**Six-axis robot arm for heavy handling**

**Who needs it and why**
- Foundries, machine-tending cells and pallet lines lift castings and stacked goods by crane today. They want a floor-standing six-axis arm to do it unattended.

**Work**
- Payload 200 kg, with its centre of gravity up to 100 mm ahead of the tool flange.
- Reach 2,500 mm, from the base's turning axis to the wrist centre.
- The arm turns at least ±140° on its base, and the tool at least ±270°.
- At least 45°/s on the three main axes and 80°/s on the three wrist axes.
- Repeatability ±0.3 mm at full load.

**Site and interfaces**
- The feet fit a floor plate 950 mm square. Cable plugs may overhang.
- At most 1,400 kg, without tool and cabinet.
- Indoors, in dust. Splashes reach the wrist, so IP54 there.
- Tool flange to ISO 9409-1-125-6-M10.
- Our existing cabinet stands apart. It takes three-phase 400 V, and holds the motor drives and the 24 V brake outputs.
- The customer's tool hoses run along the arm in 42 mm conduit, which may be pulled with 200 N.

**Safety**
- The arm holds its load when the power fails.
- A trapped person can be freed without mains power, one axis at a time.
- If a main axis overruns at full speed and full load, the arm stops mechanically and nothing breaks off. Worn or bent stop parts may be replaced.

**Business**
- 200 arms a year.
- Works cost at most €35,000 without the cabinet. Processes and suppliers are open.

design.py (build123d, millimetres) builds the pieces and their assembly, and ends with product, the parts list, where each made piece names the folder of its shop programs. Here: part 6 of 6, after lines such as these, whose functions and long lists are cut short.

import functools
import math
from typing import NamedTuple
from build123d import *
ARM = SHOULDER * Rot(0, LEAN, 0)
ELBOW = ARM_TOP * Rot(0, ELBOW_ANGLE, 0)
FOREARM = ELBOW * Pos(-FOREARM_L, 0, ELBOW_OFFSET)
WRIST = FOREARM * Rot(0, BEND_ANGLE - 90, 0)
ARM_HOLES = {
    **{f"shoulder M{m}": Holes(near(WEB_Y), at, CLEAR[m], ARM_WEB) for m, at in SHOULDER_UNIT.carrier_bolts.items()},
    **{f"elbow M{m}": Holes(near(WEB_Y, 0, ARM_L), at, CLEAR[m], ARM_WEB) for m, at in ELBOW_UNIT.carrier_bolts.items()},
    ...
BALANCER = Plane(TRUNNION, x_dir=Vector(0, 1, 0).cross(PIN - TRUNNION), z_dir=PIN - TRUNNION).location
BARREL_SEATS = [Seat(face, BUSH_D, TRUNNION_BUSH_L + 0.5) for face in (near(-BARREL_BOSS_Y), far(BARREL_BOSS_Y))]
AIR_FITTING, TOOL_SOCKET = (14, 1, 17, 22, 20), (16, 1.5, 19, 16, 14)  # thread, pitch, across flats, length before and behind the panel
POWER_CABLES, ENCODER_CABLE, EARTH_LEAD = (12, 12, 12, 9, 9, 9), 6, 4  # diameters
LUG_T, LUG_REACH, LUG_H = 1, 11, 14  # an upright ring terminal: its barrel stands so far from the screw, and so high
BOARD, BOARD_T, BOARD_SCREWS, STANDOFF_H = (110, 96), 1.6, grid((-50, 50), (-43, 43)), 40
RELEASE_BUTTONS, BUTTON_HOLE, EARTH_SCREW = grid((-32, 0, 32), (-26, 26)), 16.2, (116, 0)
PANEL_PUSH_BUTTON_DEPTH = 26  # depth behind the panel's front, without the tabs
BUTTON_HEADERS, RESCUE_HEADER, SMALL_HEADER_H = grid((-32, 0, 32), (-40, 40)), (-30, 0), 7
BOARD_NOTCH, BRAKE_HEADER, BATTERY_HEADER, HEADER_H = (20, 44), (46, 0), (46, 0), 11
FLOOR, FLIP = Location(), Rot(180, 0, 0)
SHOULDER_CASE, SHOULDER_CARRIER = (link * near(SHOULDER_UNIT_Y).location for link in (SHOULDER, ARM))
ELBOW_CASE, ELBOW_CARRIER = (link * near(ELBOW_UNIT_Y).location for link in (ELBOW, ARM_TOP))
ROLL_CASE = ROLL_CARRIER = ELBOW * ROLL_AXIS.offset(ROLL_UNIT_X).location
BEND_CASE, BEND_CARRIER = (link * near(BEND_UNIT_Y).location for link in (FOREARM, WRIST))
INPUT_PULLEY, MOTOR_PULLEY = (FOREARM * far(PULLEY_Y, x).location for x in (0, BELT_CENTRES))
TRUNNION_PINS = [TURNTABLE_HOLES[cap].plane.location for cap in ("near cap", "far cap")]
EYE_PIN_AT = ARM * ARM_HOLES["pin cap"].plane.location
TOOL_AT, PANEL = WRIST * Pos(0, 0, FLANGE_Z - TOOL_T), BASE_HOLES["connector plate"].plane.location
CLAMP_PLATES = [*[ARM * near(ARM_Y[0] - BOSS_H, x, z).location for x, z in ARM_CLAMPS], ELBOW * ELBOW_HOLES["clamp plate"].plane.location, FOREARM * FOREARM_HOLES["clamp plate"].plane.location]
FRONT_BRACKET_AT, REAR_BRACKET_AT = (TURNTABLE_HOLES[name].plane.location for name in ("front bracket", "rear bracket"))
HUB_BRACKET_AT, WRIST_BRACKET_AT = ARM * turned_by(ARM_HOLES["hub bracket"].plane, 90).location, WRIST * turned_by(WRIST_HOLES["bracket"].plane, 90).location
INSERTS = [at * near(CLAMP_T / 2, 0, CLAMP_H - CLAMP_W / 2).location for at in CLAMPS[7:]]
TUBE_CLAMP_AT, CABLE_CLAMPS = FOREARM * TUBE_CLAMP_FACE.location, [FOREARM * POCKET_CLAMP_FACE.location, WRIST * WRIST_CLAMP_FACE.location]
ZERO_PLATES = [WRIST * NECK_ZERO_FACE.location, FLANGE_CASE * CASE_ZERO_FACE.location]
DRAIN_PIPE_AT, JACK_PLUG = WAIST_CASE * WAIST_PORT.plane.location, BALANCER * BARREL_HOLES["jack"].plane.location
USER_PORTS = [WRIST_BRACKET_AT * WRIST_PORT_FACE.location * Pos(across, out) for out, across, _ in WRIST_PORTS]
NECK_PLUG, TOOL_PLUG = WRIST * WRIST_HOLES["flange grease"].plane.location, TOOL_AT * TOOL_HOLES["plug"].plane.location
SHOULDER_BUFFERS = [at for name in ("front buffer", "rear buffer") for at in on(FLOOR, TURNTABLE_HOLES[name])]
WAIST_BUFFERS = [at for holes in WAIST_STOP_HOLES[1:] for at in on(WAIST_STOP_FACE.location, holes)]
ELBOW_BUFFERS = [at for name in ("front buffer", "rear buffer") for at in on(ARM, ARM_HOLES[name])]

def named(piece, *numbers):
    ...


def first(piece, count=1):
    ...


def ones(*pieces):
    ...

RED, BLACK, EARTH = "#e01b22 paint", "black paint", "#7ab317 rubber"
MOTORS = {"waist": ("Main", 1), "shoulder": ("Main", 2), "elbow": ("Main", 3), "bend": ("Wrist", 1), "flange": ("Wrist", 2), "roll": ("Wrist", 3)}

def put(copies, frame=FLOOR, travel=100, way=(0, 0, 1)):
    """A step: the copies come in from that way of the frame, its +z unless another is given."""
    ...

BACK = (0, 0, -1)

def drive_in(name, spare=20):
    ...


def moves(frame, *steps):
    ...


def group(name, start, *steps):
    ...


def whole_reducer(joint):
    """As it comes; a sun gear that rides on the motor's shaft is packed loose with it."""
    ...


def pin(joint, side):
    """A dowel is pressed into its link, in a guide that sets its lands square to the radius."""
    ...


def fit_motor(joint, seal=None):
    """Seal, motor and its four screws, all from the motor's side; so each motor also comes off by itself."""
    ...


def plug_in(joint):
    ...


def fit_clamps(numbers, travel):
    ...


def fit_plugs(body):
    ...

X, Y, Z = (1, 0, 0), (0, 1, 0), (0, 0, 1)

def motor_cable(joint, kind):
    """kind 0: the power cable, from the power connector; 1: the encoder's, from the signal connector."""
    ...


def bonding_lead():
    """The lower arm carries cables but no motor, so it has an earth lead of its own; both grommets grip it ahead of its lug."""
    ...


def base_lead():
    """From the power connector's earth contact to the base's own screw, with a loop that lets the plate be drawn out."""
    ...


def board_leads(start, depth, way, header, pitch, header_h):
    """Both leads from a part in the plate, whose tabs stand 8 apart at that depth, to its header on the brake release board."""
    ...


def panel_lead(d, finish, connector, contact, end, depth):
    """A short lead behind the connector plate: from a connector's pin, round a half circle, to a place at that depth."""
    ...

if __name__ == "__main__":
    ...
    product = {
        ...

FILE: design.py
        # The cabinet stands apart (3 x 400 V, 10 kVA). It holds the main breaker, six servo drives that trip on overload and on the motors' thermistors,
        # the fused 24 V brake outputs, and the two-channel stop circuit, which takes the torque off all drives and drops all brakes:
        # its two monitored contactors cut the brakes' common +24 V, and each drive opens its own brake's return as well.
        # The robot works behind a fence whose door is in that circuit. The cabinet reaches it through two connectors.
        # It works indoors: the base, where the boards sit, is open to the floor and, along the cables, to the turntable.
        # Power connector (9 contacts of 40 A for the main motors, 20 of 16 A for the wrist's, 12 of 10 A for the brakes, and earth; its gland takes the 26 mm floor cable):
        #     400 V, 13 A rated and 33 A for a second to each of the waist, shoulder and elbow motors (12 mm cables, 4 x 2.5 + 2 x 0.75 mm2);
        #     400 V, 5 A rated and 13 A for a second to each of the roll, bend and flange motors (9 mm cables, 4 x 1 + 2 x 0.5 mm2);
        #     24 V, 4.8 A for the brakes (3 x 1 A, 3 x 0.6 A), in the same cables, each switched on both sides;
        #     earth to each motor and so to its link, to the base's own screw, and to the plate's screw and from there to the lower arm (4 mm2).
        # Signal connector (51 contacts): 5 V, 0.9 A in all; a supply, a serial, a battery and a thermistor pair for each motor (6 mm cables, 4 x 2 x 0.2 mm2, shielded).
        # Brake release board: on the power connector's brake pins. A diode and a 50 V suppressor across each coil close its brake in 35 ms.
        #     For rescue, a separate 24 V battery is plugged into the capped socket (fused 6.3 A); each of six sealed buttons then lifts one brake, also without mains.
        #     The buttons return to that battery only, never to the cabinet's 0 V, so with the socket empty nothing on the robot can hold a brake open.
        # Encoder battery board: on the signal connector's battery pins; two 3.6 V cells, each behind a fuse and a diode, keep the turn counts, 0.4 mA in all.
        "cables": [
            *[motor_cable(joint, kind) for joint in MOTORS for kind in (0, 1)],
            panel_lead(6, "grey rubber", 0, (-7, -40), BRAKE_HEADER, STANDOFF_H + BOARD_T + HEADER_H),
            panel_lead(5, "grey rubber", 1, (7, -26), (-BATTERY_HEADER[0], BATTERY_HEADER[1]), 2 * (STANDOFF_H + BOARD_T) + HEADER_H),
            panel_lead(EARTH_LEAD, EARTH, 0, (7, 36), (EARTH_SCREW[0], EARTH_SCREW[1] + LUG_REACH), LUG_H), bonding_lead(), base_lead(),
            *[lead for at, header in zip(RELEASE_BUTTONS, BUTTON_HEADERS)
              for lead in board_leads(at, PANEL_PUSH_BUTTON_DEPTH + 4, (0, header[1] - at[1], 0), header, 2.5, SMALL_HEADER_H)],
            *board_leads((0, 0), TOOL_SOCKET[4], BACK, RESCUE_HEADER, 4, HEADER_H),
        ],
        "order": [
            {"put": ["Base-1"]}, drive_in("Blanking screw"), put("Earth lug-4", FLOOR, 200, BACK), drive_in("Base earth screw", 190),
            group("panel", "Connector plate-1", put(ones("Power connector", "Connector"), PANEL, 60), drive_in("Connector screw"), put(ones("Power cable gland", "Cable gland"), PANEL, 30),
                  *[put([f"Release button-{n}", f"Release button cap-{n}"], PANEL, 50) for n in range(1, 7)], put("Rescue socket-1", PANEL, 30),
                  put([*first("Release button nut", 6), "Rescue socket nut-1"], PANEL, 40, BACK),
                  *[put(lug, PANEL, 40, BACK) for lug in first("Earth lug", 2)], drive_in("Earth screw"),
                  put(first("Board standoff", 4), PANEL, 30, BACK), put("Brake release board-1", PANEL, 30, BACK), put(named("Board standoff", 5, 6, 7, 8), PANEL, 30, BACK),
                  put("Encoder battery board-1", PANEL, 30, BACK), drive_in("Board screw"),
                  put(first("Frame post", 8), PANEL, 40, BACK), put(ones("Power cable frame", "Signal cable frame"), PANEL, 20, BACK), drive_in("Frame screw")),
            put("@panel", PANEL, 190), drive_in("Panel screw"),
            # waist
            group("waist reducer", whole_reducer("Waist"), put("Waist wheel-1", FLOOR, 40), drive_in("Waist wheel screw"), put("Waist carrier O-ring-1", FLOOR, 60)),
            pin("Waist", "case"), put("@waist reducer", FLOOR, 150), drive_in("Waist case screw", 80), put("Drain pipe-1", DRAIN_PIPE_AT, 110),
            group("turntable", "Turntable-1", pin("Waist", "carrier"), pin("Shoulder", "case"), put("Waist cable tube-1", FLOOR, 160, BACK), put("Waist stop-1", FLOOR, 40, X), drive_in("Waist stop screw"),
                  *[put(f"Waist buffer-{k + 1}", at, 30) for k, at in enumerate(WAIST_BUFFERS)]),
            # The base is on a stand: the tube's seal goes in from below, once the tube is centred.
            put("@turntable", FLOOR, 260), drive_in("Waist carrier screw", 30), put("Waist tube seal-1", FLOOR, 170, BACK), *fit_motor("waist", "Waist shaft seal-1"),
            put(first("Post", 4), FLOOR, 450), group("cable plate", "Cable plate-1", put("Harness ring-1", FLOOR, 20), drive_in("Harness ring screw")),
            {"put": ["@cable plate"], "path": [[0, 0, 20], [0, -135, 0], [0, 0, 420]]}, drive_in("Cable plate screw", 420),
            # shoulder
            put("Shoulder case O-ring-1", SHOULDER_CASE, 90), put(whole_reducer("Shoulder"), SHOULDER_CASE, 260), drive_in("Shoulder case screw"),
            *fit_motor("shoulder", "Main shaft seal-1"), put("Shoulder carrier O-ring-1", SHOULDER_CASE, 20),
            *[put(f"Shoulder buffer-{k + 1}", at, 30) for k, at in enumerate(SHOULDER_BUFFERS)],
            group("lower arm", "Lower arm-1", pin("Shoulder", "carrier"), pin("Elbow", "carrier"),
                  put("Stop pad-1", ARM * ARM_HOLES["sector"].plane.location, 60), *[put(first(f"Stop pad {name}", 2), ARM * ARM_HOLES["sector"].plane.location, 25) for name in ("sleeve", "washer")], drive_in("Stop pad screw"),
                  put(first("Arm grommet", 2), ARM, 120, Y), drive_in("Grommet screw"), put("Earth lug-3", ARM, 30, Y), drive_in("Arm earth screw"),
                  *[put(f"Elbow buffer-{k + 1}", at, 30) for k, at in enumerate(ELBOW_BUFFERS)]),
            {"put": ["@lower arm"], "path": [[0, -40, 0], [0, 0, 700]]}, drive_in("Shoulder hub screw M16", 70), drive_in("Shoulder hub screw M12", 70),
            # balancer: its springs are closed in under a press. A service screw M20 x 1.5 x 130 in the barrel's back jacks the eye out to the pin, and the plug then takes its place
            group("spring pack", "Balancer rod-1", put("Spring plate-1", BALANCER, 90, BACK), put("Rod nut-1", BALANCER, 40, BACK), {"put": ["Guide strip-1"], "in_place": "wound"},
                  *[put(f"{name} spring-1", BALANCER, 820) for name in ("Inner", "Outer")]),
            group("guide", "Guide bush-1", put("Guide liner-1", BALANCER, 60, BACK), put("Rod wiper-1", BALANCER, 20)),
            group("balancer", "Balancer barrel-1", *[put(f"Trunnion bush-{k + 1}", BALANCER * seat.plane.location, 40) for k, seat in enumerate(BARREL_SEATS)], put("@spring pack", BALANCER, 720),
                  put("Balancer lid-1", BALANCER, 260), drive_in("Lid screw"), put("@guide", BALANCER, 260), drive_in("Guide screw"), put("Rod end-1", BALANCER, 60)),
            put("@balancer", BALANCER, 900, BACK),
            put("Trunnion pin-1", TRUNNION_PINS[0], 90), drive_in("Near trunnion screw"), put("Trunnion pin-2", TRUNNION_PINS[1], 90), drive_in("Far trunnion screw"),
            put("Eye pin-1", EYE_PIN_AT, 130), drive_in("Eye pin screw"), put("Circlip-1", EYE_PIN_AT, 15, BACK), put("Jack plug-1", JACK_PLUG, 30),
            # elbow and roll
            group("roll reducer", whole_reducer("Roll"), put("Roll wheel-1", ROLL_CASE, 40), drive_in("Roll wheel screw"), put("Roll carrier O-ring-1", ROLL_CASE, 40)),
            group("elbow", "Elbow housing-1", pin("Roll", "carrier"), pin("Elbow", "case"), put("Roll cable tube-1", ROLL_CASE, 100, BACK), put("@roll reducer", ROLL_CASE, 200, BACK), drive_in("Roll carrier screw"),
                  put("Roll tube seal-1", ROLL_CASE, 30, BACK), *fit_motor("roll", "Main shaft seal-3"), put("Elbow case O-ring-1", ELBOW_CASE, 50), put(whole_reducer("Elbow"), ELBOW_CASE, 220), drive_in("Elbow case screw"),
                  *fit_motor("elbow", "Main shaft seal-2"), put("Elbow carrier O-ring-1", ELBOW_CASE, 20)),
            put("@elbow", ELBOW, 300, Y), drive_in("Elbow hub screw M16", 70), drive_in("Elbow hub screw M12", 70),
            # forearm and wrist
            group("flange drive", "Wrist adapter-1", *fit_motor("flange", "Wrist shaft seal-1")),
            group("wrist body", "Wrist body-1", pin("Bend", "carrier"), pin("Flange", "case")), group("tool flange", "Tool flange-1", pin("Flange", "carrier")),
            group("forearm", "Forearm-1", {"put": ["Tube clamp-1"], "path": moves(FOREARM, (-140, 0, 0), (0, -200, 0))}, drive_in("Tube clamp screw"),
                  pin("Roll", "case"), pin("Bend", "case"), put("Bend case O-ring-1", BEND_CASE, 60), put(whole_reducer("Bend"), BEND_CASE, 160), drive_in("Bend case screw"),
                  put("Pulley shaft seal-1", BEND_CASE, 70, BACK), {"put": ["Pulley key-1"], "path": moves(BEND_CASE, (15, 0, 0), (0, 0, -50))},
                  *fit_motor("bend"), put(first("Bend motor washer", 4), MOTOR_PULLEY, 50), put(first("Bend motor nut", 4), MOTOR_PULLEY, 50), put("Cable clamp-1", CABLE_CLAMPS[0], 120), drive_in("Pocket clamp screw", 80),
                  put("Input pulley-1", INPUT_PULLEY, 60), drive_in("Input pulley screw"), put("Motor pulley-1", MOTOR_PULLEY, 60), drive_in("Motor pulley screw"),
                  # The belt is endless: it goes on together with the motor's pulley, and the motor is then drawn back in its slots
                  {"put": ["Belt-1"], "in_place": "wound"}, put("Belt cover-1", INPUT_PULLEY, 30), drive_in("Cover screw"),
                  put("Bend carrier O-ring-1", BEND_CASE, 20), put("@wrist body", BEND_CASE, 250), put(first("Bend carrier washer", 9), BEND_CASE, 40), drive_in("Bend carrier screw"),
                  put("Cable clamp-2", CABLE_CLAMPS[1], 60), drive_in("Wrist clamp screw"), put("@flange drive", WRIST, 320),
                  put("Flange case O-ring-1", WRIST, 20), put(whole_reducer("Flange"), WRIST, 100), drive_in("Flange case screw"),
                  put("Flange carrier O-ring-1", WRIST, 20), put("@tool flange", WRIST, 30), drive_in("Tool flange screw"), put("Flange plug-1", WRIST, 30), put("Neck plug-1", NECK_PLUG, 45),
                  put(first("Zero plate", 2), ZERO_PLATES[0], 20), drive_in("Zero plate screw")),
            put("@forearm", ROLL_CASE, 100, BACK),
            *[{"put": named(name, *numbers), "path": moves(FOREARM, (-120, 0, 0), (0, side, 0))}
              for name in ("Forearm washer", "Forearm screw") for numbers, side in (((1, 2, 3, 4), 320), ((5, 6, 7, 8), -320))],
            # plugs, brackets and clamps
            *[step for body in ("base", "turntable", "lower arm", "elbow housing", "forearm", "wrist") for step in fit_plugs(body)], *fit_clamps((7, 8), 450),
            put("Harness ring insert-1", FLOOR, 50), put(ones("Lower grommet insert", "Upper grommet insert"), ARM, 25, Y),
            put("Shoulder clamp insert-1", INSERTS[0], 40), put("Elbow clamp insert-1", INSERTS[1], 40, BACK), *[step for joint in MOTORS for step in plug_in(joint)],
            put(first("Clamp plate", 2), CLAMP_PLATES[0], 30), drive_in("Arm plate screw"), put("Clamp plate-3", CLAMP_PLATES[2], 30), drive_in("Elbow plate screw"),
            put("Clamp plate-4", CLAMP_PLATES[3], 30), drive_in("Forearm plate screw"), put(ones("Front bracket", "Rear bracket"), FRONT_BRACKET_AT, 80), drive_in("Cheek bracket screw"),
            put("Hub bracket-1", HUB_BRACKET_AT, 100), drive_in("Hub bracket screw"), put("Wrist bracket-1", WRIST_BRACKET_AT, 30), drive_in("Wrist bracket screw"),
            put([*first("Air fitting", 2), "Tool socket-1"], USER_PORTS[0], 30), put([*first("Air fitting nut", 2), "Tool socket nut-1"], USER_PORTS[0], 22, BACK), *fit_clamps(range(7), 40),
        ],
        "show": [
            {"move": {"shoulder": -55, "elbow": -5, "bend": -96}, "seconds": 1.3},
            {"move": {"waist": 70, "shoulder": -25, "elbow": -10, "bend": -110, "flange": 150}, "seconds": 1.4},
            {"move": {"waist": 100, "shoulder": -45, "elbow": 25, "roll": 100, "bend": -30, "flange": 0}, "seconds": 1.4},
            {"move": {"waist": 0, "shoulder": 0, "elbow": 0, "roll": 0, "bend": 0}, "seconds": 1.9},
        ],
        "spec": {"grams": 1200000, "mates": [["Tool flange-1", "PCD 125"]]},
        "stands": False,
        "mounted": ["Base-1"],  # by eight M24 anchors and two 20 mm dowels, which belong to the floor
    }
